Subject: Robot arm for our stacking cells

We build stacking cells for paving-stone works. The stones and their gripper are too heavy for a man with a hoist to keep pace, so we want our own floor-standing six-axis handling robot arm, 300 a year.

It must carry 150 kg, gripper included, with the centre of that load 250 mm beyond the tool flange. The wrist centre must reach 3,200 mm from the turning axis. The arm turns 180° either way, at 90°/s or more. A fence stands behind it: while the arm works forward, everything else that turns must stay within 900 mm of the turning axis. Our hall crane lifts 1,500 kg.

The arm stands on our floor plate. That has eight M20 threads, at ±278 by ±208 mm and ±208 by ±278 mm from the turning axis. The gripper has an ISO 9409-1-160-6-M10 face. It needs one air hose and two signal cables brought as far as the elbow.

Our cabinet holds the drivers and runs on three-phase 380 V. Its two cables end in heavy rectangular plugs of size 24 B, and they arrive at the rear, near the floor.

The halls are full of stone dust. The works' fitters have hand tools and a grease gun, and one day a year for the robot.

We can spend 30,000 euros on building each arm, without the cabinet. We will make it ourselves: we are a machine shop with a jobbing foundry next door. The only machine that takes our largest workpieces can't turn a boring head, and our other boring heads end at 100 mm.

Please tell us what you propose, and where it falls short.

---

**What 150 kg at 3.2 m asks of the joints**

I take the worst pose as the lower arm 75° forward with the forearm level. The load's centre is then 1.24 + 1.52 + 0.275 + 0.25 = 3.29 m from the shoulder, which gives 150 × 9.81 × 3.29 = 4.8 kN m. The links add about 7 kN m by my mass estimate, so the shoulder must hold 12 kN m. About the elbow, the load alone gives 3.0 kN m. At the wrist it gives 150 × 9.81 × 0.525 = 0.77 kN m.

The reach is divided into 370 mm from axis 1 to the shoulder, 1,285 mm of lower arm, and a forearm of 1,520 mm that lies 275 mm above the elbow. In one line, the links add up to 370 + 1,285 + √(1,520² + 275²) = 3,200 mm. But axis 2 works only to 75° forward, where the wrist gets to 370 + 1,241 + 1,545 = 3,156 mm.

**Holding the arm up without a tail**

Unaided, 12 kN m through a ratio of 201 at 80% efficiency takes 75 N m from the motor. An 8.2 kW servo gives 45 N m at stall. So the shoulder needs help.

- A counterweight 0.6 m behind the shoulder would need about 1,200 kg to give 7 kN m. With the arm itself, that is too much for the crane.
- A gas cylinder is compact, but it loses pressure, and fitters with a grease gun can't recharge it.
- Coil springs need neither, so I use two, nested in a barrel that swings on trunnions beside axis 1.

The rod pulls on a lever 253 mm behind the shoulder. From upright to 75° it draws out by 247 mm, and the pull rises from about 8.7 to 28 kN. At 75° it acts 250 mm from the shoulder, so it takes 7 kN m. The most that is left for the drive is about 6.1 kN m, near 35°, against a reducer rated at 7.0. The inner spring's 20 mm wire reaches 8 × 9,800 × 196 / (π × 20³) = 611 MPa, or about 700 with its curvature, so both springs must be shot-peened and checked for fatigue.

**Where the elbow's drive sits**

A parallel link would let motor 3 stay at the shoulder, but it adds a second row of bearings and linkage behind the arm. On the elbow, motor and reducer weigh 85 kg and cost axis 2 about 1.0 kN m, or 121 kg and 1.5 kN m with the larger reducer asked for below. The springs can afford the first, and the second is still to be summed, so the drive sits directly on axis 3.

**Six drives, three motor sizes**

Axes 1, 2 and 3 use the same type of 8.2 kW motor, which serves the price and the spares shelf. Five cycloidal reducers also carry their joints on their own bearings.

- Axis 1: the stretched arm has an inertia of about 4,000 kg m², so the rated 4.9 kN m gives 1.2 rad/s². The motor needs 4,900 / (180 × 0.8) = 34 N m.
- Axis 3: about 5.0 kN m with the forearm level, against 4.9 rated. The motor needs 35 N m.
- Axis 4: 0.84 kN m with the wrist bent square, against 1.0 rated.
- Axis 5: 0.84 against 0.9 kN m. That is 8.2 N m at a motor that gives 8.6 at stall.
- Axis 6: its 550 N m hold the load up to 370 mm off the flange's centre.

Reducer 4 is a component set that carries only torque. A crossed-roller bearing of 160 × 295 × 35 mm takes the forearm. It bears a tilt of 173 kN × 0.114 m = 19.7 kN m at rest, and sees about 3.4 standing and 5.3 when axis 3 lifts at 3 rad/s².

**A wrist driven from the forearm's head**

Motors at the elbow would need nested shafts a metre long. Two 1.8 kW motors in the forearm's head, 236 and 356 mm behind the wrist, reach it with one toothed belt each. One belt drives reducer 5. The other drives a pair of mitre gears to reducer 6. Tilting axis 5 therefore also turns axis 6, and the controller must correct for it.

**A whole turn, with cables through the middle**

Axis 1 has a hollow reducer, driven from a motor at its side through gears of 26 and 102 teeth. The harness rises through a guard tube of 80 mm bore. A fixed stop would block part of the turn, so the stop pin meets a finger that swings 34° to either side.

A 42.5 mm conduit runs up the lower arm with the lines for motors 3 to 6, the air hose and the two signal cables. The hose and cables end on a plate at the elbow. The wrist leads go on through hollow axis 4 to couplers behind a hatch, so a wrist motor comes out with its own short leads.

**Castings for 300 a year**

Milling the links from solid wastes most of the metal, and weldments need jigs and stress relief. At this volume a pattern pays for itself, so the links are sand castings with 8 to 9 mm walls, 1.5° of draft and 3 mm of stock on machined faces. Turret, lower arm, elbow and wrist are ductile iron. The base, which needn't be light, is grey iron. The forearm is A356 aluminium: in iron the same walls would weigh 2.6 times as much, and axis 2 has little torque to spare.

The large castings fit only the machine without a boring head. Their wide seats are therefore milled round, and reducers and motor adapters sit in them with 0.05 mm of play a side, with O-rings where grease must stay in. Most round pieces are turned. Sheet brackets and plates are laser-cut, which needs no tooling.

**Order of assembly, and what a fitter can reach**

1. Reducer 1, its ring, sump cover and centre gear go on to the anchored base as one unit.
2. The turret, its guard tube and motor 1 follow, then reducer 2, the lower arm and motor 2.
3. The balancer is closed in a press and pinned on with the arm upright. A jack pushes its rod out 8 mm for the pin.
4. The elbow comes complete with axis 4, and then motor 3 goes on.
5. The forearm comes with wrist, motors and belts. Leads, hatch and covers are last.

Belts are reached under two covers, and motors 1 to 4 from outside. Grease has its own plugs. The balancer's bushes are PTFE-lined and need none.

**Check against the brief**

- 150 kg, 250 mm beyond the flange: narrowly missed. Axis 3 holds about 5.0 kN m against 4.9 rated when the forearm is level. Its peak of 12 covers the lift, but much work in that pose shortens the reducer's life. Axis 3 must get axis 2's reducer, rated at 7.0, and the elbow's seat and stop lugs must make room for its flange, and the lower arm's seat for its carrier. As drawn, the other axes hold the load within their rated torques. The tilt on the reducers' own bearings is still to be confirmed with their maker.
- Reach 3,200 mm: missed by 44 mm. With axis 2 at its limit of 75°, the wrist centre gets to 3,156 mm. The lower arm must grow by 46 mm: 370 + 1,286 + 1,545 = 3,201 mm.
- 180° either way: met by the joint, with about half a degree before the finger stops the pin. How long the harness bears that twist is to be tested.
- 90°/s: met. 3,000 rpm through 180 gives 100°/s.
- 900 mm behind: met. The barrel's outer rear edge turns at about 765 mm.
- 1,500 kg: to be confirmed on the scales. The budget is 1,150 kg, but the cast walls bring my sum nearer to 1,320, or 1,360 with the larger reducer. That leaves under a tenth for what I have guessed, so the first arm must be weighed.
- Floor plate, cabinet plugs, air and signals: met, with eight 22 mm holes over the threads, two 24 B sockets 122 mm up at the rear, and a hose and two cables to the elbow.
- Tool face: missed. Its holes fit, but its rim is 222 mm across and must be turned down to the standard's 200.
- Stone dust: to be tested. The six joints are sealed, and the wrist covers, hatch and connector box have gaskets. The balancer's trunnion bushes have no seals. Each needs a lip seal on its open side, and must be shorter to make room for it. The rod eye's bearing needs seals too, and both guard tubes need boots round the harness.
- One day a year with hand tools: to be tested. Opening the balancer needs a press, so it is exchanged whole, with a jack for its rod pin that we must supply. Its lid holds back 8.7 kN or more, so it must have shear-off screws, which no hand tool undoes.
- 30,000 euros: not costed. Sand castings, one type of motor for three axes and laser-cut sheet serve it. Parts and hours must be priced.
- Machines, 300 a year: not shown. Bearing seats of 150 mm (turret) and 110 mm (forearm) must be milled round within 0.01 mm a side, or take turned cups. The large machine's hours are still to be summed.

Weak spots still open:

- Axis 2's peak torque alone presses a buffer with 17,000 / 0.232 = 73 kN, and the arm's weight can add to that. The pocket under the buffer's steel core takes the thrust, but the screws must be checked for the tilt. No buffer holds a run into it at full speed. The controller's limits must prevent that. They must be safety-rated, and brake axes 1 to 3 to a speed that the stops bear, which is still to be worked out and tested.
- Lifting at full speed asks about 38 N m of motor 2, which gives 26 for good at 3,000 rpm. It can do so only for a second or so at a time. Motors 2, 3 and 5 must be summed over the stacking cycle, which I need from you.
- The conduit has only about 35 mm to spare at the rear stop of axis 2.
- The first castings should be cut open at their thick flanges and seats, where small voids are likely.

The model that follows has none of the changes asked for above. It can't be released until it has them, the speed for the stops is found, and axis 2 is summed again against its 7.0 kN m with the longer arm and heavier elbow.

design.py (build123d, millimetres) builds the pieces and their assembly, and ends with product, the parts list, where each made piece names the folder of its shop programs. Its other words: bodies: what moves as one, the first standing still; joins: how the copies of a body hold; joints: a tree, each at 0 in the pose drawn; flexible: thin and springy; stops: copies that meet at the end of a range; loops: pins that close a linkage; couples: gears, screws, belts and cables; followers: pushed along until they touch; springs: their two ends; cables: drawn only; order: each copy with the way it comes from, and how far; show: about six seconds of the product at work; stands: false if it is held, hung or bolted down; mounted: what a wall, door or bench holds; pushed: stays until it is moved on; in_place: wound, tied or threaded where it sits; yearly: how many are made in a year; spec: the ratings, loads, sizes and flows of such a product; drives: what moves each axis; tools: tool points with their payload. Part 1 of 6:

FILE: design.py
"""Six-axis handling robot: 150 kg payload, 3200 mm reach, spring balancer on axis 2."""

import math
from functools import cache
from typing import NamedTuple

from build123d import *


# ---------------------------------------------------------------- Axes
SHOULDER = (-370, 795)  # axis 2: x, z
ARM_LENGTH = 1285  # axis 2 to axis 3
ELBOW_RISE = 275  # axis 3 to axis 4
FOREARM_LENGTH = 1520  # axis 3 to the wrist centre
TOOL_LENGTH = 275  # wrist centre to the tool face
ELBOW = (SHOULDER[0], SHOULDER[1] + ARM_LENGTH)
WRIST = (ELBOW[0] - FOREARM_LENGTH, ELBOW[1] + ELBOW_RISE)
TRUNNION = (365, 745)
LEVER = 253  # axis 2 to the balancer's rod pin
BALANCER_Y = 300  # this and all other widths across the arm

WALL, ARM_WALL = 8, 9  # of the castings (GJS-500-7 ductile iron, a grey iron base, an A356-T6 forearm), and of the lower arm
STOCK = 3  # on cast faces that are machined
DRAFT = 1.5
FUNNEL = 32  # countersink of a hole for a holding screw, in a face that is machined after it
FIT = 0.02  # play of a pilot or a slip fit, a side; it comes off the shaft
WIDE_FIT = 0.05  # the same on the wide pilots in milled seats
PRESS = 0.01  # interference of a dowel, a bush or a bearing's outer ring, a side
SLIDE = 0.01  # play of a bearing's outer ring that floats in its seat, a side
DOWEL, ZERO_HOLE = (10, 24), (6, 8)  # diameter and length; a gauge in a pair of zero holes, one in each link, sets an axis's encoder
DOWEL_SLOT = (12, 15)  # length and depth of the radial slot in which a dowel clocks a link that a pilot or another dowel centres


# ---------------------------------------------------------------- Standard parts
class Thread(NamedTuple):
    pitch: float
    clearance: float
    head_d: float  # ISO 4762; the head is one diameter high
    key: float
    sink_d: float


THREADS = {
    3: Thread(0.5, 3.4, 5.5, 2.5, 6.5), 4: Thread(0.7, 4.5, 7, 3, 8), 5: Thread(0.8, 5.5, 8.5, 4, 10),
    6: Thread(1, 6.6, 10, 5, 11), 8: Thread(1.25, 9, 13, 6, 15), 10: Thread(1.5, 11, 16, 8, 18),
    12: Thread(1.75, 13.5, 18, 10, 20), 16: Thread(2, 17.5, 24, 14, 26), 20: Thread(2.5, 22, 30, 17, 40),
    24: Thread(3, 25, 36, 19, 40),
}
BUTTON_HEADS = {4: (7.6, 2.2, 2.5), 5: (9.5, 2.75, 3), 6: (10.5, 3.3, 4)}  # ISO 7380: head, height, key
KEYS = {19: (6, 6, 3.5, 2.8), 20: (6, 6, 3.5, 2.8), 22: (6, 6, 3.5, 2.8), 35: (10, 8, 5, 3.3)}  # DIN 6885: b, h, t1, t2


class Bolts(NamedTuple):
    """A bolt circle."""
    size: int
    r: float
    angles: tuple

    def spots(self, centre=(0, 0)):
        return [(centre[0] + self.r * math.cos(math.radians(a)), centre[1] + self.r * math.sin(math.radians(a))) for a in self.angles]


def evenly(count, first=None):
    """Angles of evenly spaced holes; without first they straddle the centre lines."""
    return tuple((180 / count if first is None else first) + 360 * k / count for k in range(count))


def corners(half_u, half_v, centre=(0, 0)):
    return [(centre[0] + i * half_u, centre[1] + j * half_v) for i, j in ((1, 1), (-1, 1), (-1, -1), (1, -1))]


class Holes(NamedTuple):
    """Like holes in one face. way points out of the metal; spots are (y, z), (x, z) or (x, y)."""
    way: str
    level: float
    spots: list
    d: float
    depth: float
    thread: int = 0
    thread_depth: float = 0
    sink: tuple = ()  # counterbore: diameter, depth
    reamed: bool = False


def tapped(way, level, spots, size, depth, through=False):
    """depth: of the screw in a blind hole, of the wall in a through hole."""
    pitch = THREADS[size].pitch
    thread_depth = depth if through else depth + math.ceil(1.5 * pitch)
    return Holes(way, level, spots, round((size - pitch) * 10 + 0.01) / 10, thread_depth + (0 if through else math.ceil(2 * pitch)), size, thread_depth)


def passing(way, level, spots, size, depth, sink=0):
    return Holes(way, level, spots, THREADS[size].clearance, depth, sink=(THREADS[size].sink_d, sink) if sink else ())


def dowel_hole(way, level, spots):
    return Holes(way, level, spots, DOWEL[0] + FIT, DOWEL[1] / 2 + 3, reamed=True)


def zero_hole(way, level, spot, depth=ZERO_HOLE[1]):
    return Holes(way, level, [spot], ZERO_HOLE[0], depth, reamed=True)


class Motor(NamedTuple):
    """AC servo motor with brake, absolute encoder and shaft seal; flange and shaft are to the robot maker's order. The flange is z = 0, the shaft points to -z."""
    name: str
    frame: float
    flange: float
    ends: tuple  # of the stator, the brake and the encoder cap
    cap: float
    spigot: tuple  # diameter, height
    bolts: Bolts
    shaft: tuple  # diameter, length, length of the keyed seat, thread in its end
    sockets: tuple  # power, encoder: x, z and thread
    kg: float


MAIN_MOTOR = Motor("AC servo motor 8.2 kW 380 V 3000 rpm, 45 N m at stall, 120 N m peak, 24 V brake 90 N m, absolute encoder, PTC thermal protector", 210, 20, (200, 266, 333), 118, (180, 5),
                   Bolts(12, 117.5, evenly(4)), (35, 113, 58, 12), ((162, 170, 28), (59, 312, 14)), 33)
ROLL_MOTOR = Motor("AC servo motor 2.5 kW 380 V 9.5 N m, 24 V brake 20 N m, absolute encoder, PTC thermal protector", 130, 14, (185, 246, 288), 116, (110, 5),
                   Bolts(8, 72.5, evenly(4)), (22, 58, 48, 8), ((82, 145, 16), (58, 267, 14)), 11)
WRIST_MOTOR = Motor("AC servo motor 1.8 kW 380 V 8.6 N m, 24 V brake 18 N m, absolute encoder, PTC thermal protector", 110, 10, (150, 196, 232), 54, (95, 3),
                    Bolts(8, 65, evenly(4)), (19, 31.5, 24.5, 6), ((27, 214, 16), (-27, 214, 14)), 7.5)
PLUGS = {28: (36, 52, 48), 16: (20, 20, 28), 14: (18, 19, 26)}  # right-angle plugs by their thread: diameter, height of the bend, length; only encoders have the smallest


class Reducer(NamedTuple):
    """Two-stage cycloidal reducer. The output face is z = 0, the unit lies below it."""
    name: str
    radii: tuple  # bore, carrier, case, flange
    depths: tuple  # of the case's rim, the flange's two faces and the rear face
    case_bolts: Bolts
    out_bolts: Bolts
    grip: float  # of the output screws, where they pass through the carrier; 0: tapped
    o_ring: float  # depth of its groove in the pilot
    ratio: float
    kg: float
    borne: bool = True  # it has main bearings of its own


CARRIER_1_ANGLES = (3, 15, *range(57, 124, 11), 168, 192, 210, 225, 248, 292, 315, 327, 339, 351)  # their seats clear pinion 1, the shoulder and the near bracket
REDUCERS = {  # the screws of carriers 1 to 4 hold five times the rated torque by friction; sizes of their class
    1: Reducer("hollow cycloidal reducer 4900 N m, 46:1", (69, 175, 200, 230), (13, 107, 137, 163), Bolts(12, 215, evenly(16, 0)), Bolts(16, 152, CARRIER_1_ANGLES), 0, 95, 46, 100),
    2: Reducer("cycloidal reducer 7000 N m, 201:1", (28, 140, 165, 198), (9, 45, 80, 160), Bolts(16, 181, evenly(16)), Bolts(16, 102, evenly(22)), 96, 92, 201, 88),
    3: Reducer("cycloidal reducer 4900 N m, 181:1", (28, 118, 138, 163), (9, 37, 65, 140), Bolts(12, 150, evenly(16)), Bolts(16, 90, evenly(18)), 76, 77, 181, 52),
    4: Reducer("hollow cycloidal reducer 1200 N m, 36.75:1, component set", (40, 80, 100, 122), (10, 24, 44, 80), Bolts(8, 111, evenly(16, 0)), Bolts(12, 64, evenly(12)), 0, 34, 36.75, 19, borne=False),
    5: Reducer("cycloidal reducer 900 N m, 101:1", (15, 68, 80, 100), (18, 55, 71, 75), Bolts(8, 90, evenly(12)), Bolts(10, 50, tuple(a for a in evenly(12) if abs(a - 180) > 15)), 45, 45, 101, 10),
    6: Reducer("cycloidal reducer 600 N m, 67:1", (18, 78, 93, 112), (8, 27, 63, 83), Bolts(8, 103, evenly(16)), Bolts(10, 62, evenly(12)), 0, 73, 67, 14),
}
PILOT = 6  # depth of the recess that centres a link on a carrier
CARRIER_DOWELS = {axis: Bolts(0, r, (angle,)) for axis, r, angle in ((1, 152, 30), (2, 127, 0), (3, 105, 0), (4, 64, 0), (6, 62, 0))}  # its uneven screws clock carrier 5
ON_SHAFT, MESH_PLAY = (2, 3, 6), 0.3  # these input gears are screwed to their driving shafts, and float in the mesh
# The output faces, the flange of reducer 4 and the cartridges' flanges are closed with flange sealant, which is not drawn

END_WASHERS = {12: (44, 4), 8: (28, 3), 6: (25, 2)}  # large washers by their screw: diameter, thickness
WASHERS = {10: (10.5, 20, 2), 12: (13, 24, 2.5)}  # ISO 7089, hardened to 300 HV, under heads on the aluminium of axis 4: bore, outside, thickness
BEARINGS = {"6824": (120, 150, 16), "6814": (70, 90, 10), "6014": (70, 110, 20), "6204": (20, 47, 14), "GE40": (40, 62, 28), "RU228": (160, 295, 35)}

# ---------------------------------------------------------------- Base and axis 1
BASE_TOP = 236
BASE_R = (286, 272)  # of the barrel, at its floor and under its rim
BASE_RIM, BASE_LIP = (270.5, 220), (292, 13)  # the band at its top and the lip round its floor: radius, level
BASE_FLOOR = 8  # underside of the barrel
BASE_FLANGE = 40
FOOT_OUT, FOOT_IN, FOOT_HEIGHT = 312, 163, 38  # FOOT_IN: of the machined sole
FOOT_FLANK, FOOT_COVE = 12, 14  # a foot's flank lies this far beyond its rib's middle; radius from foot to barrel
ANCHOR = (278, 208)  # eight M20 anchors
RIB_ANGLE, RIB_TOP, RIB_THICK = 61, 188, 14  # a rib stands on each flank of a foot; at the rear the duct takes the place of two
RIB_ANGLES = (RIB_ANGLE, 180 - RIB_ANGLE, 90 + RIB_ANGLE, 270 - RIB_ANGLE, 180 + RIB_ANGLE, 360 - RIB_ANGLE)
BOX_FRONT, BOX_REAR, BOX_HALF, BOX_TOP, BOX_BROW = 312, 464, 140, 247, 45
DUCT_HALF, DUCT_TOP = 172, 182
BOX_MOUTH = (220, 180, 20, (0, 126))
GASKET, GASKET_FREE, CONNECTOR_PLATE = 2, 3, 5  # the foam is squeezed by a third
CONNECTOR_SCREWS = [(y, z) for y in (-122, 0, 122) for z in (17, 231)]
SOCKETS = [(-62, 122), (62, 122)]  # Han 24 B bulkhead housings
SOCKET_HOLES, SOCKET_CUTOUT = (16, 65), (35, 112)
SOCKET_BODY, SOCKET_HEIGHT, SOCKET_COVER = (43, 120, 5), 29, 50  # the housing in plan, its rim, and the top of its cover
SOCKET_LEVER = [(24, 6), (106, 5), (106, 12), (82, 27), (78, 40), (82, 55), (68, 55), (38, 46), (24, 28)]  # along the socket and out from the plate
SOCKET_GRIP, SOCKET_PINS = [(104, 6), (104, 12), (83, 25), (81, 22), (98, 10), (98, 6)], [(34, 15), (75, 48)]  # across a lever: its grip, its pivot and its roller
BOARD_CELLS, HOLDER_PEGS = [(-11, 15), (11, 15)], [(6, -2.75), (-6, -49.25)]  # plus ends and pegs of two AA holders
BOARD_SIZE, BOARD_CORNER, BOARD_HOLES, BOARD_PLUG, BOARD_Z, SPACER = (64, 100, 1.6), 2, (27, 45), (0, 42), 130, 10
RING_R, RING_WAIST, RING_NECK, RING_BORE = 272.5, 250, 240, 228
RING_BAND, RING_SEAT, RING_TOP, RING_FLANGE = 283, 313, 338, 36
RING_BOLTS = Bolts(16, 255, evenly(16))
STOP_R, STOP_D, STOP_LENGTH = 315, 56, 79
STOP_CORE, STOP_SOCKET = 42, 45  # the steel pin in it, and how deep that sits in the turret
STOP_PAD = 250
STOP_BLOCK = (345, 440, 76, 26, 50)  # front, rear, half width, floor, height
FINGER_PIVOT, FINGER_TIP, FINGER_WIDTH, FINGER_THICK, FINGER_GAP = 395, 278, 28, 20, 50
BASE_CLAMPS = [(197, -44), (197, 44)]  # saddles for the harness
EARTH, EARTH_PAD, LUG, EARTH_WASHER = (140, -110), (14, 21), 1.5, (11, 0.7)  # the earth screw, on a pad (radius, top) that is milled and left bare
SUMP_THICK, SUMP_DEPTH, SUMP_HUB = 15, 7, (62, 2)  # the cover under reducer 1: its hub's radius and set-back
SUMP_LIP = (205, 5)  # centres it on the reducer's case: radius, height
HOSE_D, HOSE_FITTING, DRAIN_OUTLET = 16, (16, 22, 25, 10), (0, 56)  # the sump drains through a hose to a plug on the connector plate; thread, flats, length and bore of its fittings
SUMP_BOLTS, SUMP_DRAIN, SUMP_SEAL, SUMP_RING = Bolts(6, 193, evenly(12)), (145, 0), (90, 110, 8), (358, 3)
BASE_ZERO, BASE_GAUGE = (0, 229), (0, 203)  # the zero hole, and the screw hole for its gauge
STOP_BLOCK_SCREWS = corners(26, 63, (392, 0))

# ---------------------------------------------------------------- Turret
TURRET_SEAT, DECK, DECK_R, DECK_THICK, WELL_R = 343, 443, 303, 10, 289
TURRET_BOLTS, TURRET_SEATS = REDUCERS[1].out_bolts, (13, 2)  # faced bosses under the screws' heads: radius, height
SHELF_FLOOR, FLOOR_WINDOWS = 8, Bolts(0, 240, (45, 90, 135))  # closes the ribs under the far bracket to a box
SHOULDER_R, SHOULDER_BACK = 208, -168
TURRET_FRONT = [(-568, 715), (-536, 637), (-470, 527), (-372, 416), (-271, 346)]
TURRET_BACK = [(-142, 820), (-83, 722), (30, 603), (143, 537), (250, 501), (320, 488)]
TURRET_HEEL = [(277, 346), (305, 402), (330, 402), (330, 330), (269, 330)]
TURRET_SIDE = [(0, -DECK_R), (-180, -264), (-370, -188), (-620, -150)]  # in plan
MOTOR_1, MOTOR_1_PAD = (0, -160), 497
MOTOR_1_COLLAR, MOTOR_1_FLANGE = 99, 22  # its pad is a square flange on a round collar: the collar's radius, the flange's thickness
GEAR_ROOM_1, GUARD_1_PAD, GUARD_1_PAD_R = 138, 447, 62
ARM_SEAT = 165  # the output faces of reducers 2 and 3
ADAPTER_SEAT, ADAPTER_THICK, ADAPTER_R, ADAPTER_PILOT = -60, 30, 147, 118
ADAPTER_BOLTS = Bolts(10, 132, (15, 75, 105, 165, 195, 255, 285, 345))
ADAPTER_LIP, ADAPTER_GROOVE, ADAPTER_CORD = 7, (2, -5, -1.6), 2.5  # its pilot's length; depth and sides of the O-ring's groove
ADAPTER_PORTS = Bolts(10, 131, evenly(2, 90))  # 26 clear of the motor; grease goes in here and out at the lower arm's plugs
ADAPTER_BORE, ADAPTER_CROSSING = 80, 13  # the ports are cross-drilled to the bore at this level
HOLDING = Bolts(8, 135, evenly(4, 0))  # holes through the adapter's seat that hold the turret on the mill, and are then plugged
RECESS_R = 157
TRUNNION_R, TRUNNION_GAP, TRUNNION_BOSS, TRUNNION_BORE = 80, 189, 51, 64  # the gap is from the balancer's middle
TRUNNION_BOLTS = Bolts(8, 55, evenly(6))
NEAR_BRACKET, FAR_BRACKET, BRACKET_LIP = (63, 108), (515, 537), 24  # the far one runs on below the deck, between the ribs
BRACKET_WEB = 100  # the face of the near bracket's web, on which its ribs stand
BRACKET_OUTLINE = [(SHOULDER_BACK - 6, DECK - 4), (306, DECK - 4), (306, 499, 70), (429, 705), (336, 815), (195, 762, 260), (10, 766, 420), (SHOULDER_BACK - 6, 862)]
BRACKET_ARCH = [(SHOULDER_BACK + 12, DECK - 20), (WELL_R, DECK - 20), (WELL_R, 503, 80), (312, 546, 90), (317, 723, 118), (8, 752, 430), (SHOULDER_BACK + 12, 837, 8)]
BRACKET_TRIANGLES = [[(180, 748, 3), (240, 764, 150), (290, 784, 4), (278, 750, 70), (286, 710, 3), (248, 742, 90)],
                     [(320, 676, 3), (350, 659, 60), (389, 663, 4), (322, 552, 3), (327, 630, 150)]]
BRACKET_SWEEP = [(64, DECK - 4), (64, 580), (8, 504, 90), (-132, 478, 5), (-132, 466, 5), (-12, 466, 14), (-12, DECK - 4)]  # y and z of the rear rib, where it runs down on to the skirt
BRACKET_WINDOW = (170, 100, 36, (55, 522))  # for the conduit
FAR_POCKET, FAR_WEB = [(-84, 463, 8), (134, 463, 12), (134, 536, 20), (288, 536, 20), (346, 640, 15), (274, 684, 60), (262, 742, 10), (50, 602, 600)], 14  # in the far bracket's inner face, and the web that it leaves
CONDUIT_D, CONDUIT_HOLE = 42.5, (126, 56, 27, (216, 488))  # corrugated conduit with a bore of 36, and its slot in the far bracket
DECK_CLAMP = (240, 300, 65)  # x, y and heading of the saddle that keeps it down under the balancer
LEADS_D, LEADS_FOOT, TURRET_LEADS = 25, 22, (-40, 610)  # a saddle for a few leads, and its y and z on the shoulder's back
LEADS_WINDOW = (84, 64, 24, (-130, 745))  # the way of motor 2's leads through the shoulder's back
LIFT_PADS, LIFT_HOLES, LIFT_FACE, FAR_LIFT_FACE = (-131, 131), (374, 422), -306, FAR_BRACKET[1] + 6
SHELF_BAYS = [(-114, -7), (7, 114), (148, 261)]  # their mouths, under the far bracket
STOPS_2, STOP_2_PAD = [(232, 246), (232, 0)], 112  # radius and angle about axis 2, met at 78 and -63 degrees
STOP_LUGS_2 = [(152, 37), (79, -40)]  # on the lower arm: angle, and how far round from it the face stands
ZERO_1, ZERO_2, ZERO_3 = (0, 360), (224, 103), (197, 66)  # axis 1: x, z; axis 2: radius, angle; axis 3: x, z from it
ZERO_TICK = (3, 1, 345)  # the mark that runs down from the turret's zero hole: width, depth, lower end
BUFFER, BUFFER_CORNER = (52, 46, 36), 12  # polyurethane stop: along its circle, across, high
BUFFER_CORE, BUFFER_CORE_CORNER, BUFFER_GRIP = (36, 38, 26), 10, 0.3  # the steel block in it
BUFFER_POCKET, BUFFER_PLAY = 10, 0.05  # the block stands in a pocket, which takes the blow off its screws
BUFFER_HOLES = [(0, -9.5), (0, 9.5)]
CLAMP_PLATE, CLAMP_HOLES = (96, 130, 3), corners(33, 14)
TURRET_CLAMP = (10, 520, 72)  # x, z and angle, outside the far bracket
CONDUIT_PLATE = [(133, 460), (133, 533), (84, 541, 60), (-18, 576), (-48, 483), (22, 460, 60)]
LEAD_PLATE = [(117, 606, 14), (146, 643, 20), (299, 643, 14), (299, 545, 14), (152, 545, 30), (119, 578, 20)]
LEAD_PLATE_Y, LEAD_PLATE_SCREWS, LEAD_PLATE_BOSS = 84, corners(37, 31, (214, 594)), 12  # it stands off the web on four bosses
LEAD_D, LEAD_TIES = 14, [(138, 594), (156, 594)]  # motor 1's power lead is tied to it
TIE, TIE_HOLE = (4.8, 1.3), 6  # a cable tie's band, and a hole for it


class Gear(NamedTuple):
    module: float
    teeth: int
    width: float


BACKLASH = 0.12
PINION_1, WHEEL_1 = Gear(2.5, 26, 60), Gear(2.5, 102, 28)
PINION_4, WHEEL_4 = Gear(2, 25, 50), Gear(2, 90, 24)


class Centre(NamedTuple):
    """How a centre gear sits on the input sleeve of a hollow reducer."""
    gear: Gear
    bore: float  # radius
    recess: tuple  # radius, depth
    bolts: Bolts
    hub: float  # from the gear's face to the bearing
    bearing: str


CENTRE_1, CENTRE_1_FACE = Centre(WHEEL_1, 53, (110, 13), Bolts(8, 100, evenly(8)), 4, "6824"), 385
CENTRE_4, CENTRE_4_FACE = Centre(WHEEL_4, 30, (62, 6), Bolts(6, 53, evenly(8)), 8, "6814"), -350
GUARD_1 = (90, 80, 282, Bolts(5, 55, evenly(4)))  # outside, bore, length, screws
GUARD_4 = (56, 48, 225, Bolts(5, 38, evenly(4)))
GUARD_FLANGE, GUARD_1_PILOT = 6, (94, 12)  # the collar that centres tube 1 in the turret: diameter, length
GUARD_RINGS = {  # the O-rings that seal the tubes in their carriers and in the turret: the tube's diameter there, the groove's depth and its level
    "Guard 1 O-ring": (GUARD_1[0], 1.3, -261), "Guard pilot O-ring": (GUARD_1_PILOT[0], 1.6, -6.5), "Guard 4 O-ring": (GUARD_4[0], 1.3, -43)}
GUARD_GROOVE, GUARD_CORD = 2.6, 2  # the grooves' width
GUARD_SEAL = (56, 72, 8)

# ---------------------------------------------------------------- Lower arm, from axis 2
ARM_NEAR, ARM_FAR, ARM_HUB, ARM_EDGE = 168, 372, 205, 16
ARM_OUTLINE = [
    (-248, 74), (-274, 150), (-291, 260), (-295, 380), (-285, 500), (-262, 650), (-232, 790), (-208, 930), (-197, 1070),
    (-194, 1200), (-193, 1300), (-166, 1386), (-98, 1454), (0, 1480), (98, 1454), (172, 1382), (205, 1290), (213, 1200),
    (196, 1090), (152, 975), (111, 865), (88, 750), (77, 630), (73, 480), (78, 340), (103, 240), (158, 165), (228, 100),
    (291, 50), (313, -4), (285, -53), (229, -53), (155, -14), (73, 32), (-46, 56), (-180, 46)]
ARM_SLOPE = 0.055  # the far face falls toward the elbow
ARM_FOOT = [(-262, 150), (-234, 15), (-180, -88), (-105, -160), (0, -190), (110, -155), (180, -60), (170, 70), (60, 190), (-120, 230)]
TEARDROP = [(-163, 1285), (-140, 1385), (-80, 1440), (0, 1462), (85, 1438), (143, 1375), (163, 1280), (140, 1180), (85, 1100), (30, 1055), (-25, 1043), (-90, 1070), (-140, 1160)]
OVALS, OVAL = [(-43, 857), (-96, 432)], (104, 128)
ARM_PADS = [(-32, 964), (-73, 195)]
ARM_CLAMPS = [(-22, -30), (-22, 1140)]
ARM_PLUGS = [(48, -20), (0, ARM_LENGTH)]  # let the grease out of the hubs' recesses
FOOT_BOSSES, FOOT_BOSS_Y, TEARDROP_PLUG = [(150, -81), (-181, -25)], 209, (-148, ARM_LENGTH)  # their holes also hold the arm on the mill
RIM_BOSSES = [(-153, 1345), (153, 1345)]
STOPS_3, STOP_3_UP = [(232, 244), (232, 308)], 132  # radius and angle about axis 3; the first is met at -73 degrees, the second at STOP_3_UP
HUB_RIM, LUG_R = (204, 223), 250  # the rim round axis 2 that the lugs grow out of, and their tips
LEVER_RIB, LEVER_RIB_WIDTH, LEVER_RIB_Y = [(73, 233), (157, 151, 250), (227, 88)], 15, 152  # its middle line; it passes over the rear buffer
LEVER_RECESS = [(208, -90), (208, 58, 100), (164, 139, 5), (219, 90, 200), (345, -10), (345, -90)]  # between the hub and the lever's rib
LEVER_RAMP = (186, 308)  # where that rib falls to the near ear
ARM_WEBS, ARM_WEB = (-92, 52), 12  # inside the beam's foot, they lead its side load into the hub
FORK, FORK_PAD = 46, (24, 22)  # the gap for the rod eye; the faced pad on its near cheek: radius, and distance from the eye's middle
ROD_PIN_D, ROD_PIN_STEPS, NEAR_EAR = 40, (46, 50), 245  # in the bearing and the near ear; its shoulder, and its seat in the far ear
PIN_RECESS, PIN_RECESS_FLOOR = (100, 24, 150), 367  # an oblong round the pin's head: width, and how far and at what angle it runs on
PIN_FLOOR, PIN_BOSS = 250, 222  # the pin's bore ends in the near ear, whose boss takes its screw

# ---------------------------------------------------------------- Elbow housing, from axis 3
ELBOW_R, ELBOW_NEAR = 205, -125
NOSE, BULKHEAD = -449, -290
MOTOR_4_RISE = ELBOW_RISE + (PINION_4.teeth + WHEEL_4.teeth) * WHEEL_4.module / 2
ELBOW_ROWS = [  # x, z low, z high, y near, y far, fullness
    (NOSE - STOCK, 100, 427, -152, 152, 2.5), (-390, 84, 425, -152, 152, 2.6), (-314, 46, 420, -147, 146, 2.9),
    (-258, 3, 405, -138, 126, 3.2), (-200, -62, 385, -128, 103, 3.6), (-140, -118, 365, -121, 95, 4),
    (-40, -150, 335, -118, 93, 4), (50, -135, 300, -116, 91, 4), (128, -80, 240, -108, 86, 4)]
SADDLE = [(BULKHEAD, 332), (-232, 316), (-113, 292), (60, 250), (105, 218), (150, 130)]
TRAY = 220
SIDE_PLATE_Y, SHEET, BEND_R = -162, 3, 3
SIDE_PLATE_SCREWS, SIDE_PLATE_BOSS = corners(64, 36, (-269, 255)), 11
SIDE_PLATE = [(-442, 373), (-370, 373), (-370, 332, 8), (-288, 332, 8), (-288, 440), (-249, 440), (-249, 322), (-253, 322), (-253, 316), (-126, 316), (-126, 204),
              (-231, 204, 28), (-231, 122), (-299, 122), (-299, 204, 28), (-382, 204, 60), (-442, 234, 15)]
SIDE_PLATE_TIES = [(-169, 294), (-374, 216)]  # holes for cable ties
SIDE_FLANGE = (-243, 322, 440, 52)  # its outer face, bottom, top, width
FITTINGS, FITTING_HOLE = [(-192, 421), (-192, 382), (-192, 343)], 16.5
HARNESS_Y, CONDUIT_END = 108, (82, 332)  # the conduit stays clear of the lower arm up to the hard stop
CLIP_R, CLIP_WIDTH, CLIP_FOOT, CLIP_TAB, CLIP_OFFSET = 24, 15, 32, 3, 12  # the ring that holds it: outside, band, screw from its middle, tab; its middle from the plate
HARNESS_SHELF, SHELF_TOP = (40, 96, 22), CONDUIT_END[1] - CLIP_R  # front, rear, width
HARNESS_BEND = SHELF_TOP - SHEET - BEND_R
HARNESS_BRACKET = [(-116, 302, 8), (-116, 221, 10), (-60, 218, 20), (0, 250, 40), (48, 262, 60), (120, 262, 15), (120, 296, 15),
                   (HARNESS_SHELF[1], 296), (HARNESS_SHELF[1], HARNESS_BEND), (HARNESS_SHELF[0], HARNESS_BEND), (HARNESS_SHELF[0], 296), (36, 296), (36, 312, 3), (-15, 324, 150)]
HARNESS_SCREWS, HARNESS_TIE = [(-90, 245), (-45, 248)], (104, 275)
HARNESS = {  # the lines in the conduit: diameter, and x and z from its middle at its end
    "motor 3": (14, 4.5, -9.5), "motor 4": (8, -2, 1), "motor 5": (8, -12, 0.5), "motor 6": (8, -7, -11),
    "encoder 3": (6, 14, -3), "encoder 4": (6, 5.5, 0.5), "encoder 5": (6, -11.5, 8), "encoder 6": (6, -13, -6.5),
    "air": (10, -4, 12), "user 1": (9, 6, 12), "user 2": (9, 12.5, 4.5),
}
ELBOW_PADS, ELBOW_PAD_Y = [(-326, 272), (-421, 272)], 160
ELBOW_PLUGS = [(-378, 157), (-350, 400)]
ELBOW_DRAINS, ELBOW_DRAIN_Y = [(-265, 150), (-260, 232), (-150, 232)], 130  # they air the dry room and hold the casting on the mill
# Axis 4 runs in a crossed-roller bearing that bears a tilt of 19.7 kN m at rest. Forearm, wrist and payload tilt it with 3.4 kN m, with 5.3 when axis 3
# lifts at 3 rad/s2 (18,000 hours at 10 rpm), and with 8.3 at that drive's peak torque.
ROLL_HOUSING_R, ROLL_WEB, ROLL_RELIEF = 151, 18, (118, 1)  # the web behind the bearing, and its relief for the inner ring
ROLL_OUTER_BOLTS, ROLL_INNER_BOLTS = Bolts(10, 135, evenly(16)), Bolts(10, 92, evenly(12, 0))
ROLL_FLANGE, ROLL_R, ROLL_NECK = 28, 148, (122, 20)  # the neck between bearing and flange: radius, length
ROLL_SHOULDER_R, ROLL_RECESSES = 108, ((104, 57), (77, 37))  # for the screws of the inner ring and of the carrier: radius, floor

# ---------------------------------------------------------------- Forearm and wrist, from the wrist centre
ROOT = FOREARM_LENGTH + NOSE - ROLL_WEB - BEARINGS["RU228"][2] - ROLL_NECK[1] - ROLL_FLANGE
ROOT_FLANGE, ROOT_BORE = 26, 100
ROOT_SEATS = (11, 2)  # faced bosses under the washers, which press them with 165 MPa at a screw's 36 kN: radius, height
ROOT_DOWELS = Bolts(0, 133, (90, 270))  # pressed into the forearm; the roll flange has a hole for one and a slot for the other
ROOT_BOLTS = Bolts(10, 133, tuple(a for a in evenly(16, 0) if a % 90))
FOREARM_ROWS = [  # x, z low, z high, y near, y far, fullness
    (370, -121, 121, -150, 150, 3.4), (430, -114, 114, -146, 146, 3.1), (480, -102, 102, -126, 126, 2.5), (545, -97, 97, -99, 99, 2.05),
    (650, -97, 97, -97, 97, 2), (790, -102, 102, -102, 102, 2), (880, -108, 108, -108, 108, 2), (ROOT - 12, -112, 112, -112, 112, 2)]
HEAD_R, HEAD_REAR_R, HEAD_LENGTH = 132, 126, 345
COVER_SEAT, COVER_THICK, COVER_R = 166, 6, (127, 117)
BELT_ROOM, BELT_FLOOR, MOTOR_SEAT = (117, 109), 125, 126
FORK_HALF, CROTCH, SWEEP = 116, 134, 30  # the crotch falls back at the angle that the wrist sweeps past upright
EAR_5, EAR_6 = (116, -75), (80, 95)  # radius and face of the bosses inside the fork
COVER_SCREWS = [(-118, 0), (-101, 62), (-101, -62), (436, 58), (436, -58),
                *((HEAD_LENGTH * k / 3, side * (118 - 3.5 * k)) for k in range(4) for side in (1, -1))]
HATCH_X, HATCH_SEAT, HATCH_THICK = 660, -102, 5
HATCH_OUTLINE = [(i * x, i * z, r) for i in (1, -1) for x, z, r in ((82, 0, 60), (74, 48, 16), (14, 48, 6), (0, 61, 7), (-14, 48, 6), (-74, 48, 16))]  # with an ear above and below
HATCH_WINDOW, HATCH_GASKET, HATCH_GASKET_FREE = (128, 66, 20), 0.8, 1  # the wrist covers have gaskets of the same sheet
COVER_WINDOW = (111, 101)  # of their gaskets
FOREARM_LEADS = 72  # the pad behind the hatch for the saddle of the wrist motors' leads
COUPLER_PLATE, COUPLER_POST, COUPLER_THREAD, COUPLER_FLANGE = (112, 62, 16, (6, 0)), 100, 20, 4  # behind the hatch the wrist motors' leads plug into the harness
COUPLERS = [[(44, 15), (44, -15)], [(-32, 15), (-32, -15)]]  # power and encoder sockets, each of motors 5 and 6
HATCH_SCREWS = [(0, 50), (0, -50), (73, 0), (-73, 0), *corners(62, 35)]
MOTOR_5, MOTOR_6 = 236, 356  # belts 672-8M and 912-8M
MOTOR_PLATE, MOTOR_PLATE_SCREWS, MOTOR_WINDOW = (112, 154, 8), corners(28, 67), 117
BELT_PITCH, BELT_WIDTH, BELT_BACK = 8, 20, 2.4  # HTD 8M
MOTOR_TEETH, DRIVEN_TEETH, PULLEY_Y, PULLEY_WIDTH = 22, 28, 133, 25
PULLEY_PLATE, SHAFT_D = (62, 2), 20
WRIST_HUB_R, WRIST_NEAR, WRIST_FAR, WRIST_NOSE, WRIST_R = 76, -45, 84, -180, 112
MITRE, MITRE_BACK, MITRE_FACE, MITRE_HUB = Gear(2.5, 24, 14), 50, 26, 44
CARTRIDGE_BOLTS, CARTRIDGE_R, CARTRIDGE_FLANGE, CARTRIDGE_ENDS = Bolts(6, 44, evenly(4)), (34, 52), 10, (56, 131)
MITRE_SEAL, MITRE_PORT_Y = (28, 47, 7), 15  # a lip seal in each cartridge closes the mitre room, which is flushed from its upper plug to its lower
FLOAT = 0.5  # beside the outer rings of the support and centre bearings, so that the reducers alone locate what they carry
INPUT_COVER, INPUT_SEAL, INPUT_RING, INPUT_PORTS = (6, 15), (30, 42, 7), (144, 2), Bolts(6, 55, evenly(2, 90))  # behind reducer 5: flange and height
FORK_HOLES, DATUM_HOLES = [(135, 82), (135, -82)], [(300, 86), (300, -86)]  # hold and locate the forearm on the mill; the first are then plugged
CAP_BOLTS = Bolts(5, 64, evenly(4))
TOOL_R, TOOL_RIM, TOOL_NECK = 111, 28, 97
TOOL_BOLTS, TOOL_RECESS, TOOL_DOWEL = Bolts(10, 80, evenly(6, 0)), (100, 8), (0, 80)  # ISO 9409-1-160-6-M10

# ---------------------------------------------------------------- Balancer, from its trunnion toward the rod pin
ROD_PIN = (SHOULDER[0] + LEVER, SHOULDER[1])
EYE_AT = math.dist(TRUNNION, ROD_PIN)
BARREL_R, BARREL_WALL, BARREL_REAR, BARREL_FRONT = 167, 7, -240, 375
LID_R, LID_THICK, BARREL_MOUTH, BARREL_PORT = 175, 20, 150, 72
LID_BOLTS, END_BOLTS, END_COVER = Bolts(10, 162, evenly(12)), Bolts(8, 88, evenly(6, 0)), (200, 5)
GUIDE_BOLTS, GUIDE_LENGTH, GUIDE_R, GUIDE_FLANGE = Bolts(8, 50, evenly(4)), 160, 32, (62, 12)
ROD_D, ROD_THREAD, EYE_R, EYE_NECK, EYE_WIDTH, EYE_THICK, EYE_THREAD = 40, 24, 46, 82, 58, 40, 32
EYE_RING, EYE_SPHERE, EYE_SHOULDER = 22, 53, 56  # GE40: its outer ring's width and its sphere; the bore of the shoulder behind that ring
EYE_CLIP, EYE_CLIP_GROOVE = (65, 2), 2.15  # DIN 472 62 x 2: its groove's diameter, its thickness
PISTON_FACE, PISTON_THICK, PISTON_R = -182, 18, 147
OUTER_SPRING, INNER_SPRING = (290, 28, 6.5, 660), (216, 20, 8, 680)  # outside, wire, active coils, free length
ROD_BUSH, TRUNNION_BUSH = (40, 44, 30), (50, 55, 25)  # ISO 3547, PTFE-lined, with their bores as pressed in
ROD_WIPER, BUSH_PLAY = (40, 48, 7), 0.03  # play a side
TRUNNION_CAP = (148, 14)


# ================================================================ Features
def point(axis, spot, level):
    u, v = spot
    return Vector({"X": (level, u, v), "Y": (u, level, v), "Z": (u, v, level)}[axis[-1]])


def towards(way):
    return point(way, (0, 0), -1 if way[0] == "-" else 1)


def seat(way, spot, level, turn=0):
    """The place of a part that stands on a face, with its z along way."""
    return Plane(point(way, spot, level), point(way, (1, 0), 0), towards(way)).location * Rot(Z=turn)


def across(axis, level):
    return {"X": Plane.YZ.offset(level), "Y": Plane.XZ.offset(-level), "Z": Plane.XY.offset(level)}[axis]


def polar(r, angle, centre=(0, 0)):
    return Bolts(0, r, (angle,)).spots(centre)[0]


def swung(spots, angle, centre=(0, 0)):
    """Spots turned by an angle and moved to a centre."""
    return [polar(math.hypot(u, v), math.degrees(math.atan2(v, u)) + angle, centre) for u, v in spots]


def chamfered(profile):
    """A profile in which each corner (r, z, c) is broken by c."""
    out = []
    for k, corner in enumerate(profile):
        if len(corner) == 2:
            out.append(corner)
            continue
        for other in (profile[k - 1], profile[(k + 1) % len(profile)]):
            share = corner[2] / math.dist(corner[:2], other[:2])
            out.append((corner[0] + (other[0] - corner[0]) * share, corner[1] + (other[1] - corner[1]) * share))
    return out


def polygon(points, radius=0):
    """Its corners are rounded by radius, or by a corner's own third number."""
    spots = [p[:2] for p in points]
    with BuildSketch() as shape:
        area = sum(a[0] * b[1] - a[1] * b[0] for a, b in zip(spots, [*spots[1:], spots[0]]))
        Polygon(*(spots if area > 0 else spots[::-1]), align=None)
        for corner in points:
            if r := (*corner, radius)[2]:
                fillet(shape.vertices().sort_by_distance(Vector(corner[:2]))[0], r)
    return shape.sketch


def oblong(width, height, radius=0, centre=(0, 0), angle=0):
    return polygon(swung(corners(width / 2, height / 2), angle, centre), radius)


def two_circles(first, second, distance):
    """Two circles on the x axis and the tangents between them."""
    angle = math.degrees(math.acos((first - second) / distance))
    with BuildSketch() as shape:
        with BuildLine():
            front = ThreePointArc(polar(first, angle), (-first, 0), polar(first, -angle))
            rear = ThreePointArc(polar(second, -angle, (distance, 0)), (distance + second, 0), polar(second, angle, (distance, 0)))
            Line(front @ 1, rear @ 0)
            Line(rear @ 1, front @ 0)
        make_face()
    return shape.sketch


def curve(points, inset, level):
    """A smooth closed outline through points (x, z), moved inward by inset; level gives its y from z."""
    steps = [math.dist(a, b) for a, b in zip(points, [*points[1:], points[0]])]
    marks = [sum(steps[:k]) for k in range(len(points) + 1)]
    sense = math.copysign(1, sum(a[0] * b[1] - a[1] * b[0] for a, b in zip(points, [*points[1:], points[0]])))
    moved = []
    for k, here in enumerate(map(Vector, points)):
        ahead = (Vector(points[(k + 1) % len(points)]) - here) * (steps[k - 1] / steps[k]) + (here - Vector(points[k - 1])) * (steps[k] / steps[k - 1])
        moved.append(here + Vector(-ahead.Y, ahead.X).normalized() * (inset * sense))
    spots = [Vector(p.X, level(p.Y), p.Y) for p in moved]
    whole = Edge.make_spline(spots, periodic=True, parameters=marks).geom_adaptor()
    edges = []
    for first in range(0, len(points), 3):  # in short lengths, which keep later cuts exact
        last = min(first + 3, len(points))
        edges.append(Edge.make_spline([*spots, spots[0]][first:last + 1], [Vector(whole.DN(marks[k], 1)) for k in (first, last)], parameters=marks[first:last + 1], scale=False))
    return Wire(edges)


def prism(sketch, axis, start, end, draft=0, mode=Mode.ADD):
    """A sketch extruded along an axis; with draft it narrows from start to end."""
    faces = [across(axis, start) * face for face in sketch.faces()]
    if draft:
        add([Solid.extrude_taper(face, point(axis, (0, 0), end - start), draft) for face in faces], mode=mode)
    else:
        extrude(faces, abs(end - start), dir=point(axis, (0, 0), math.copysign(1, end - start)), mode=mode)


def block(x, y, z, mode=Mode.ADD):
    add(Solid.make_box(x[1] - x[0], y[1] - y[0], z[1] - z[0], Plane((x[0], y[0], z[0]))), mode=mode)


def turned(profile, axis="Z", centre=(0, 0), mode=Mode.ADD):
    """A profile of (radius, level) revolved about an axis."""
    section = Face(Wire.make_polygon([point(axis, (centre[0] + r, centre[1]), level) for r, level in chamfered(profile)]))
    revolve(section, Axis(point(axis, centre, 0), towards(axis)), mode=mode)


def boss(r, start, end, axis="Z", centre=(0, 0), draft=0, mode=Mode.ADD):
    """A cylinder, or with draft a cone that narrows from start to end."""
    turned([(0, start), (r, start), (r - abs(end - start) * math.tan(math.radians(draft)), end), (0, end)], axis, centre, mode)


def bore(r, start, end, axis="Z", centre=(0, 0), lead=0.0):
    """A round cut from its mouth at start, with a lead-in chamfer."""
    step = math.copysign(lead, end - start)
    mouth = [(r + lead, start), (r, start + step)] if lead else [(r, start)]
    turned([(0, start), *mouth, (r, end), (0, end)], axis, centre, Mode.SUBTRACT)


def funnels(spots, axis, face):
    """Countersinks in a cast face that looks down its axis."""
    for spot in spots:
        turned([(0, face), (FUNNEL / 2, face), (0, face + FUNNEL / 2)], axis, spot, Mode.SUBTRACT)


def ring(inner, outer, start, end, mode=Mode.ADD):
    turned([(inner, start), (outer, start), (outer, end), (inner, end)], mode=mode)


def drill(*groups, above=2):
    """Cuts groups of holes. Threads stand at their major diameter."""
    for holes in groups:
        steps = [(d / 2, depth) for d, depth in (holes.sink or (0, 0), (holes.thread, holes.thread_depth), (holes.d, holes.depth)) if d]
        profile, reached = [(0, above)], -above
        for r, depth in steps:
            if depth > reached:
                profile += [(r, -reached), (r, -depth)]
                reached = depth
        tool = Solid.revolve(Face(Wire.make_polygon([(r, 0, z) for r, z in [*profile, (0, -reached)]])), 360, Axis.Z)
        add([seat(holes.way, spot, holes.level) * tool for spot in holes.spots], mode=Mode.SUBTRACT)


def keyway(shaft_d, start, end):
    width, _, _, depth = KEYS[shaft_d]
    block((0, shaft_d / 2 + depth), (-width / 2, width / 2), (start, end), Mode.SUBTRACT)


def key_shape(shaft_d, start, end, mode=Mode.ADD):
    """A round-ended key, or its seat, on the +x side of a shaft along z."""
    width, height, depth, _ = KEYS[shaft_d]
    with BuildSketch(Plane.YZ.offset(shaft_d / 2 - depth)) as outline:
        with Locations((0, (start + end) / 2)):
            SlotOverall(abs(end - start), width, rotation=90)
    extrude(outline.sketch, height, mode=mode)


def toothed(flank, teeth):
    """A gear's outline from one flank: (radius, half angle of the tooth) from root to tip."""
    edges = []
    for middle in evenly(teeth, 0):
        rise, fall = ([polar(r, middle + side * half) for r, half in flank[::-side]] for side in (-1, 1))
        following = polar(flank[0][0], middle + 360 / teeth - flank[0][1])
        edges += [Edge.make_spline([Vector(p) for p in rise]), Edge.make_three_point_arc(rise[-1], polar(flank[-1][0], middle), fall[0]),
                  Edge.make_spline([Vector(p) for p in fall]), Edge.make_three_point_arc(fall[-1], polar(flank[0][0], middle + 180 / teeth), following)]
    return Wire(edges)


def spur_outline(gear):
    """Involute teeth of 20 degrees, with a tooth on +x."""
    pitch = gear.module * gear.teeth / 2
    base = pitch * math.cos(math.radians(20))

    def roll(r):
        angle = math.acos(min(base / r, 1))
        return math.tan(angle) - angle

    half = (math.pi * gear.module / 2 - BACKLASH) / (2 * pitch) + roll(pitch)
    radii = [pitch + gear.module * (0.45 * k - 1.25) for k in range(6)]
    return Face(toothed([(r, math.degrees(half - roll(r))) for r in radii], gear.teeth))


def section(x, z0, z1, y0, y1, fullness):
    """A link's outline across x. It is widest at y = 0, where the mould parts, and leans in from there for draft."""
    middle, half, edges = (z0 + z1) / 2, (z1 - z0) / 2, []
    for side, high in ((1, y1), (-1, y0)):
        lean = 0.04 * abs(high)
        points = []
        for k in range(13):
            c, s = math.cos(k * math.pi / 12), math.sin(k * math.pi / 12)
            size = (abs(c) ** fullness + abs(s) ** fullness) ** (-1 / fullness)
            points.append(Vector(x, high * s * size, middle + side * (half - lean * s * size) * c * size))
        ends = [Vector(0, way * high, -side * lean) * (math.pi / 12) for way in (1, -1)]
        edges.append(Edge.make_spline(points, ends, parameters=list(range(13)), scale=False))
    return Wire(edges)


def flowing(rows, wall=0, count=16):
    """A smooth solid along x through rows, at even steps and without overshoot. With wall: the room inside it."""
    rates = [[(v - u) / (b[0] - a[0]) for u, v in zip(a, b)] for a, b in zip(rows, rows[1:])]
    slopes = [rates[0], *([2 * p * q / (p + q) if p * q > 0 else 0 for p, q in zip(a, b)] for a, b in zip(rates, rates[1:])), rates[-1]]
    sections = []
    for i in range(count):
        x = rows[0][0] + (rows[-1][0] - rows[0][0]) * i / (count - 1)
        k = min(sum(row[0] <= x for row in rows), len(rows) - 1) - 1
        h = rows[k + 1][0] - rows[k][0]
        t = (x - rows[k][0]) / h
        row = [(1 + 2 * t) * (1 - t) ** 2 * a + t * (1 - t) ** 2 * h * p + t * t * (3 - 2 * t) * b + t * t * (t - 1) * h * q
               for a, b, p, q in zip(rows[k], rows[k + 1], slopes[k], slopes[k + 1])]
        for j, inward in zip((1, 2, 3, 4), (1, -1, 1, -1)):
            row[j] += inward * wall * math.hypot(1, slopes[k][j] * (1 - t) + slopes[k + 1][j] * t)
        sections.append(section(*row))
    return Solid.make_loft(sections)


def drafted(points, levels):
    """A slab along y with a smooth outline, which stands in by each level's amount: (y, amount)."""
    return Solid.make_loft([curve(points, amount, lambda z: y) for y, amount in levels], ruled=True)


def taper(distance):
    return abs(distance) * math.tan(math.radians(DRAFT))


# ================================================================ Castings
# Each has a form (its outside as cast), a room (what the cores leave free) and the machined piece.
BASE_BORE = REDUCERS[1].radii[3]
BASE_HOLES = {
    "ring": tapped("+Z", BASE_TOP, RING_BOLTS.spots(), 16, 23),
    "anchors": passing("+Z", FOOT_HEIGHT, [*corners(*ANCHOR), *corners(*ANCHOR[::-1])], 20, FOOT_HEIGHT, sink=1.5),
    "locating": Holes("+Z", FOOT_HEIGHT, [(-280, 280), (-280, -280)], 16, FOOT_HEIGHT, reamed=True),
    "drains": Holes("+Z", BASE_FLOOR + WALL, Bolts(0, 195, evenly(8)).spots(), 9, WALL),
    "plate": tapped("+X", BOX_REAR, CONNECTOR_SCREWS, 6, 9),
    "clamps": tapped("+Z", BASE_FLOOR + WALL, [(x, y + side * CLAMP_HOLES[0][0]) for x, y in BASE_CLAMPS for side in (1, -1)], 6, WALL, through=True),
    "earth": tapped("+Z", EARTH_PAD[1], [EARTH], 6, EARTH_PAD[1] - BASE_FLOOR, through=True),
    "zero": zero_hole("-Y", -BASE_RIM[0], BASE_ZERO),
    "gauge": tapped("-Y", -BASE_R[1] - 1.5, [BASE_GAUGE], 5, 6),
    "stop": tapped("+Z", STOP_PAD, STOP_BLOCK_SCREWS, 12, 18),
}

def foot_outline(turn):
    """Its flanks run along the ribs, from inside the barrel to its two outer sides."""
    root = swung([(250, FOOT_FLANK)], RIB_ANGLE)[0]
    toe = (root[0] + (FOOT_OUT - root[1]) / math.tan(math.radians(RIB_ANGLE)), FOOT_OUT)
    return polygon(swung([root, toe, (FOOT_OUT, FOOT_OUT), toe[::-1], root[::-1]], turn), 16)


def foot_cove():
    """The blend from a foot's top into the barrel; its legs lie just under both."""
    wall, top, reach = BASE_R[0] - 2.2, FOOT_HEIGHT - 0.3, FOOT_COVE + 4
    return polygon([(wall - 5, top - 3), (wall + reach, top - 3), (wall + reach, top), (wall, top, FOOT_COVE), (wall - 1.2, top + reach), (wall - 5, top + reach)])


@cache
def base_form():
    (rim_r, rim), (lip_r, lip) = BASE_RIM, BASE_LIP
    with BuildPart() as form:
        turned([(0, BASE_FLOOR), (lip_r, BASE_FLOOR), (lip_r - 0.2, lip), (BASE_R[0] - 0.6, lip + 4), (BASE_R[1], rim), (rim_r, rim + 1.5), (rim_r - 0.5, BASE_TOP + STOCK), (0, BASE_TOP + STOCK)])
        middle, side = (FOOT_OUT + FOOT_IN) / 2, FOOT_OUT - FOOT_IN
        for turn, centre in zip(evenly(4, 0), corners(middle, middle)):
            prism(foot_outline(turn), "Z", BASE_FLOOR, FOOT_HEIGHT, DRAFT)
            prism(oblong(side, side, 16, centre), "Z", BASE_FLOOR, -STOCK, DRAFT)
            revolve(Rot(Z=turn + 90 - RIB_ANGLE) * Plane.XZ.location * foot_cove().face(), Axis.Z, 2 * RIB_ANGLE - 90)
        prism(polygon([(200, -250), (FOOT_OUT, -250), (BOX_REAR - 8, -BOX_HALF - 12), (BOX_REAR - 8, BOX_HALF + 12), (FOOT_OUT, 250), (200, 250)]), "Z", BASE_FLOOR, FOOT_HEIGHT - 3, DRAFT)
        for angle in RIB_ANGLES:
            toe = (FOOT_OUT - 10) / math.sin(math.radians(RIB_ANGLE))
            low = oblong(toe - 250, RIB_THICK + 5, 5, polar((toe + 250) / 2, angle), angle)
            high = oblong(24, RIB_THICK - 4, 4, polar(262, angle), angle)
            add(Solid.make_loft([across("Z", z) * shape.wire() for z, shape in ((FOOT_HEIGHT - 2, low), (RIB_TOP, high))], ruled=True))
        for x, half, top, radius in (((150, BOX_FRONT + 40), DUCT_HALF, DUCT_TOP, 40), ((BOX_FRONT - 6, BOX_REAR + 60), BOX_HALF + 6, BOX_TOP, 45)):
            with BuildPart(mode=Mode.PRIVATE) as hump:
                prism(oblong(x[1] - x[0], 2 * half, radius, (sum(x) / 2, 0)), "Z", BASE_FLOOR, top, DRAFT)
                fillet(hump.edges().group_by(Axis.Z)[-1], 18)
                if top == BOX_TOP:
                    prism(polygon([(x[0] - 2, 0), (x[1], 0), (x[1], top + 1), (BOX_FRONT - 1, top + 1, BOX_BROW)]), "Y", -200, 200, mode=Mode.INTERSECT)
            add(hump.part)
        block((BOX_REAR, 600), (-200, 200), (0, 300), Mode.SUBTRACT)
        prism(oblong(104, 2 * STOP_BLOCK[2] + 12, 10, (393, 0)), "Z", BOX_TOP - 6, STOP_PAD + STOCK, DRAFT)
    return form.part


@cache
def base_room():
    floor = BASE_FLOOR + WALL
    with BuildPart() as room:
        turned([(0, BASE_FLOOR), (160, BASE_FLOOR), (160, floor), (BASE_R[0] - WALL - 1, floor, 6), (BASE_R[1] - WALL + 3, BASE_TOP - BASE_FLANGE - 20),
                (242, BASE_TOP - BASE_FLANGE), (BASE_BORE - STOCK, BASE_TOP - BASE_FLANGE), (BASE_BORE - STOCK, BASE_TOP + STOCK), (0, BASE_TOP + STOCK)])
        prism(oblong(200, 2 * (DUCT_HALF - 16), 30, (BOX_FRONT - 74, 0)), "Z", floor, DUCT_TOP - 14)
        prism(oblong(BOX_REAR - BOX_FRONT - 30, 2 * (BOX_HALF - 10), 20, ((BOX_REAR + BOX_FRONT) / 2 - 3, 0)), "Z", floor, BOX_TOP - 28)
        prism(oblong(*BOX_MOUTH), "X", BOX_REAR - 30, BOX_REAR)
        boss(EARTH_PAD[0], floor - 1, EARTH_PAD[1] + STOCK, centre=EARTH, draft=3, mode=Mode.SUBTRACT)
    return room.part


def make_base():
    with BuildPart() as base:
        add(base_form())
        add(base_room(), mode=Mode.SUBTRACT)
        block((-400, 500), (-400, 400), (-10, 0), Mode.SUBTRACT)
        bore(BASE_R[0], BASE_TOP + 10, BASE_TOP)
        block((330, 460), (-100, 100), (STOP_PAD, STOP_PAD + 10), Mode.SUBTRACT)
        bore(BASE_BORE, BASE_TOP, BASE_TOP - BASE_FLANGE - 2, lead=1)
        bore(EARTH_PAD[0] + 1, EARTH_PAD[1] + 10, EARTH_PAD[1], centre=EARTH)
        drill(*BASE_HOLES.values())
    return base.part


RING_HOLES = {
    "base": passing("+Z", RING_SEAT + 2, RING_BOLTS.spots(), 16, RING_SEAT + 2 - BASE_TOP, sink=2),
    "reducer": tapped("-Z", BASE_TOP, REDUCERS[1].case_bolts.spots(), 12, 20),
    "holding": Holes("+Z", BASE_TOP + RING_FLANGE, Bolts(0, 214, evenly(4, 11.25)).spots(), 6.6, RING_FLANGE),  # hold it on the mill
}


@cache
def ring_form():
    low, inner = BASE_TOP - STOCK, REDUCERS[1].radii[2] - STOCK
    with BuildPart() as form:
        turned([(inner - 1, low), (RING_R + 0.5, low), (RING_R - 1, RING_BAND), (RING_WAIST, RING_BAND + 4), (RING_WAIST - 1, RING_SEAT), (RING_NECK, RING_SEAT + 1),
                (RING_NECK - 1, RING_TOP), (RING_BORE + 2, RING_TOP), (RING_BORE, BASE_TOP + RING_FLANGE + 4), (RING_BORE - 4, BASE_TOP + RING_FLANGE), (inner, BASE_TOP + RING_FLANGE)])
        for spot in RING_BOLTS.spots():
            boss(16, RING_BAND - 2, RING_SEAT + 2, centre=spot, draft=DRAFT)
    return form.part


def make_ring():
    with BuildPart() as part:
        add(ring_form())
        bore(RING_R + 5, BASE_TOP - 10, BASE_TOP)
        bore(REDUCERS[1].radii[2], BASE_TOP, BASE_TOP + RING_FLANGE + 1, lead=1)
        funnels(RING_HOLES["holding"].spots, "Z", BASE_TOP - STOCK)
        drill(*RING_HOLES.values())
    return part.part


def dowel_slot(dowels, centre=(0, 0)):
    """The slot for the last dowel on a circle: close across, and free along the radius."""
    with BuildSketch() as slot:
        with Locations(dowels.spots(centre)[-1]):
            SlotOverall(DOWEL_SLOT[0], DOWEL[0] + FIT, rotation=dowels.angles[-1])
    return slot.sketch


def buffer_pockets(stops, centre):
    length, width, _ = BUFFER_CORE
    return [oblong(length + 2 * BUFFER_PLAY, width + 2 * BUFFER_PLAY, BUFFER_CORE_CORNER, polar(r, angle, centre), angle + 90) for r, angle in stops]


SHOULDER_SEAT = ARM_SEAT - REDUCERS[2].depths[2]
TRUNNION_FACES = (BALANCER_Y - TRUNNION_GAP - TRUNNION_BOSS, BALANCER_Y + TRUNNION_GAP + TRUNNION_BOSS)
BEARING_1, SCREW_SEAT = CENTRE_1_FACE + WHEEL_1.width + CENTRE_1.hub, DECK + TURRET_SEATS[1]
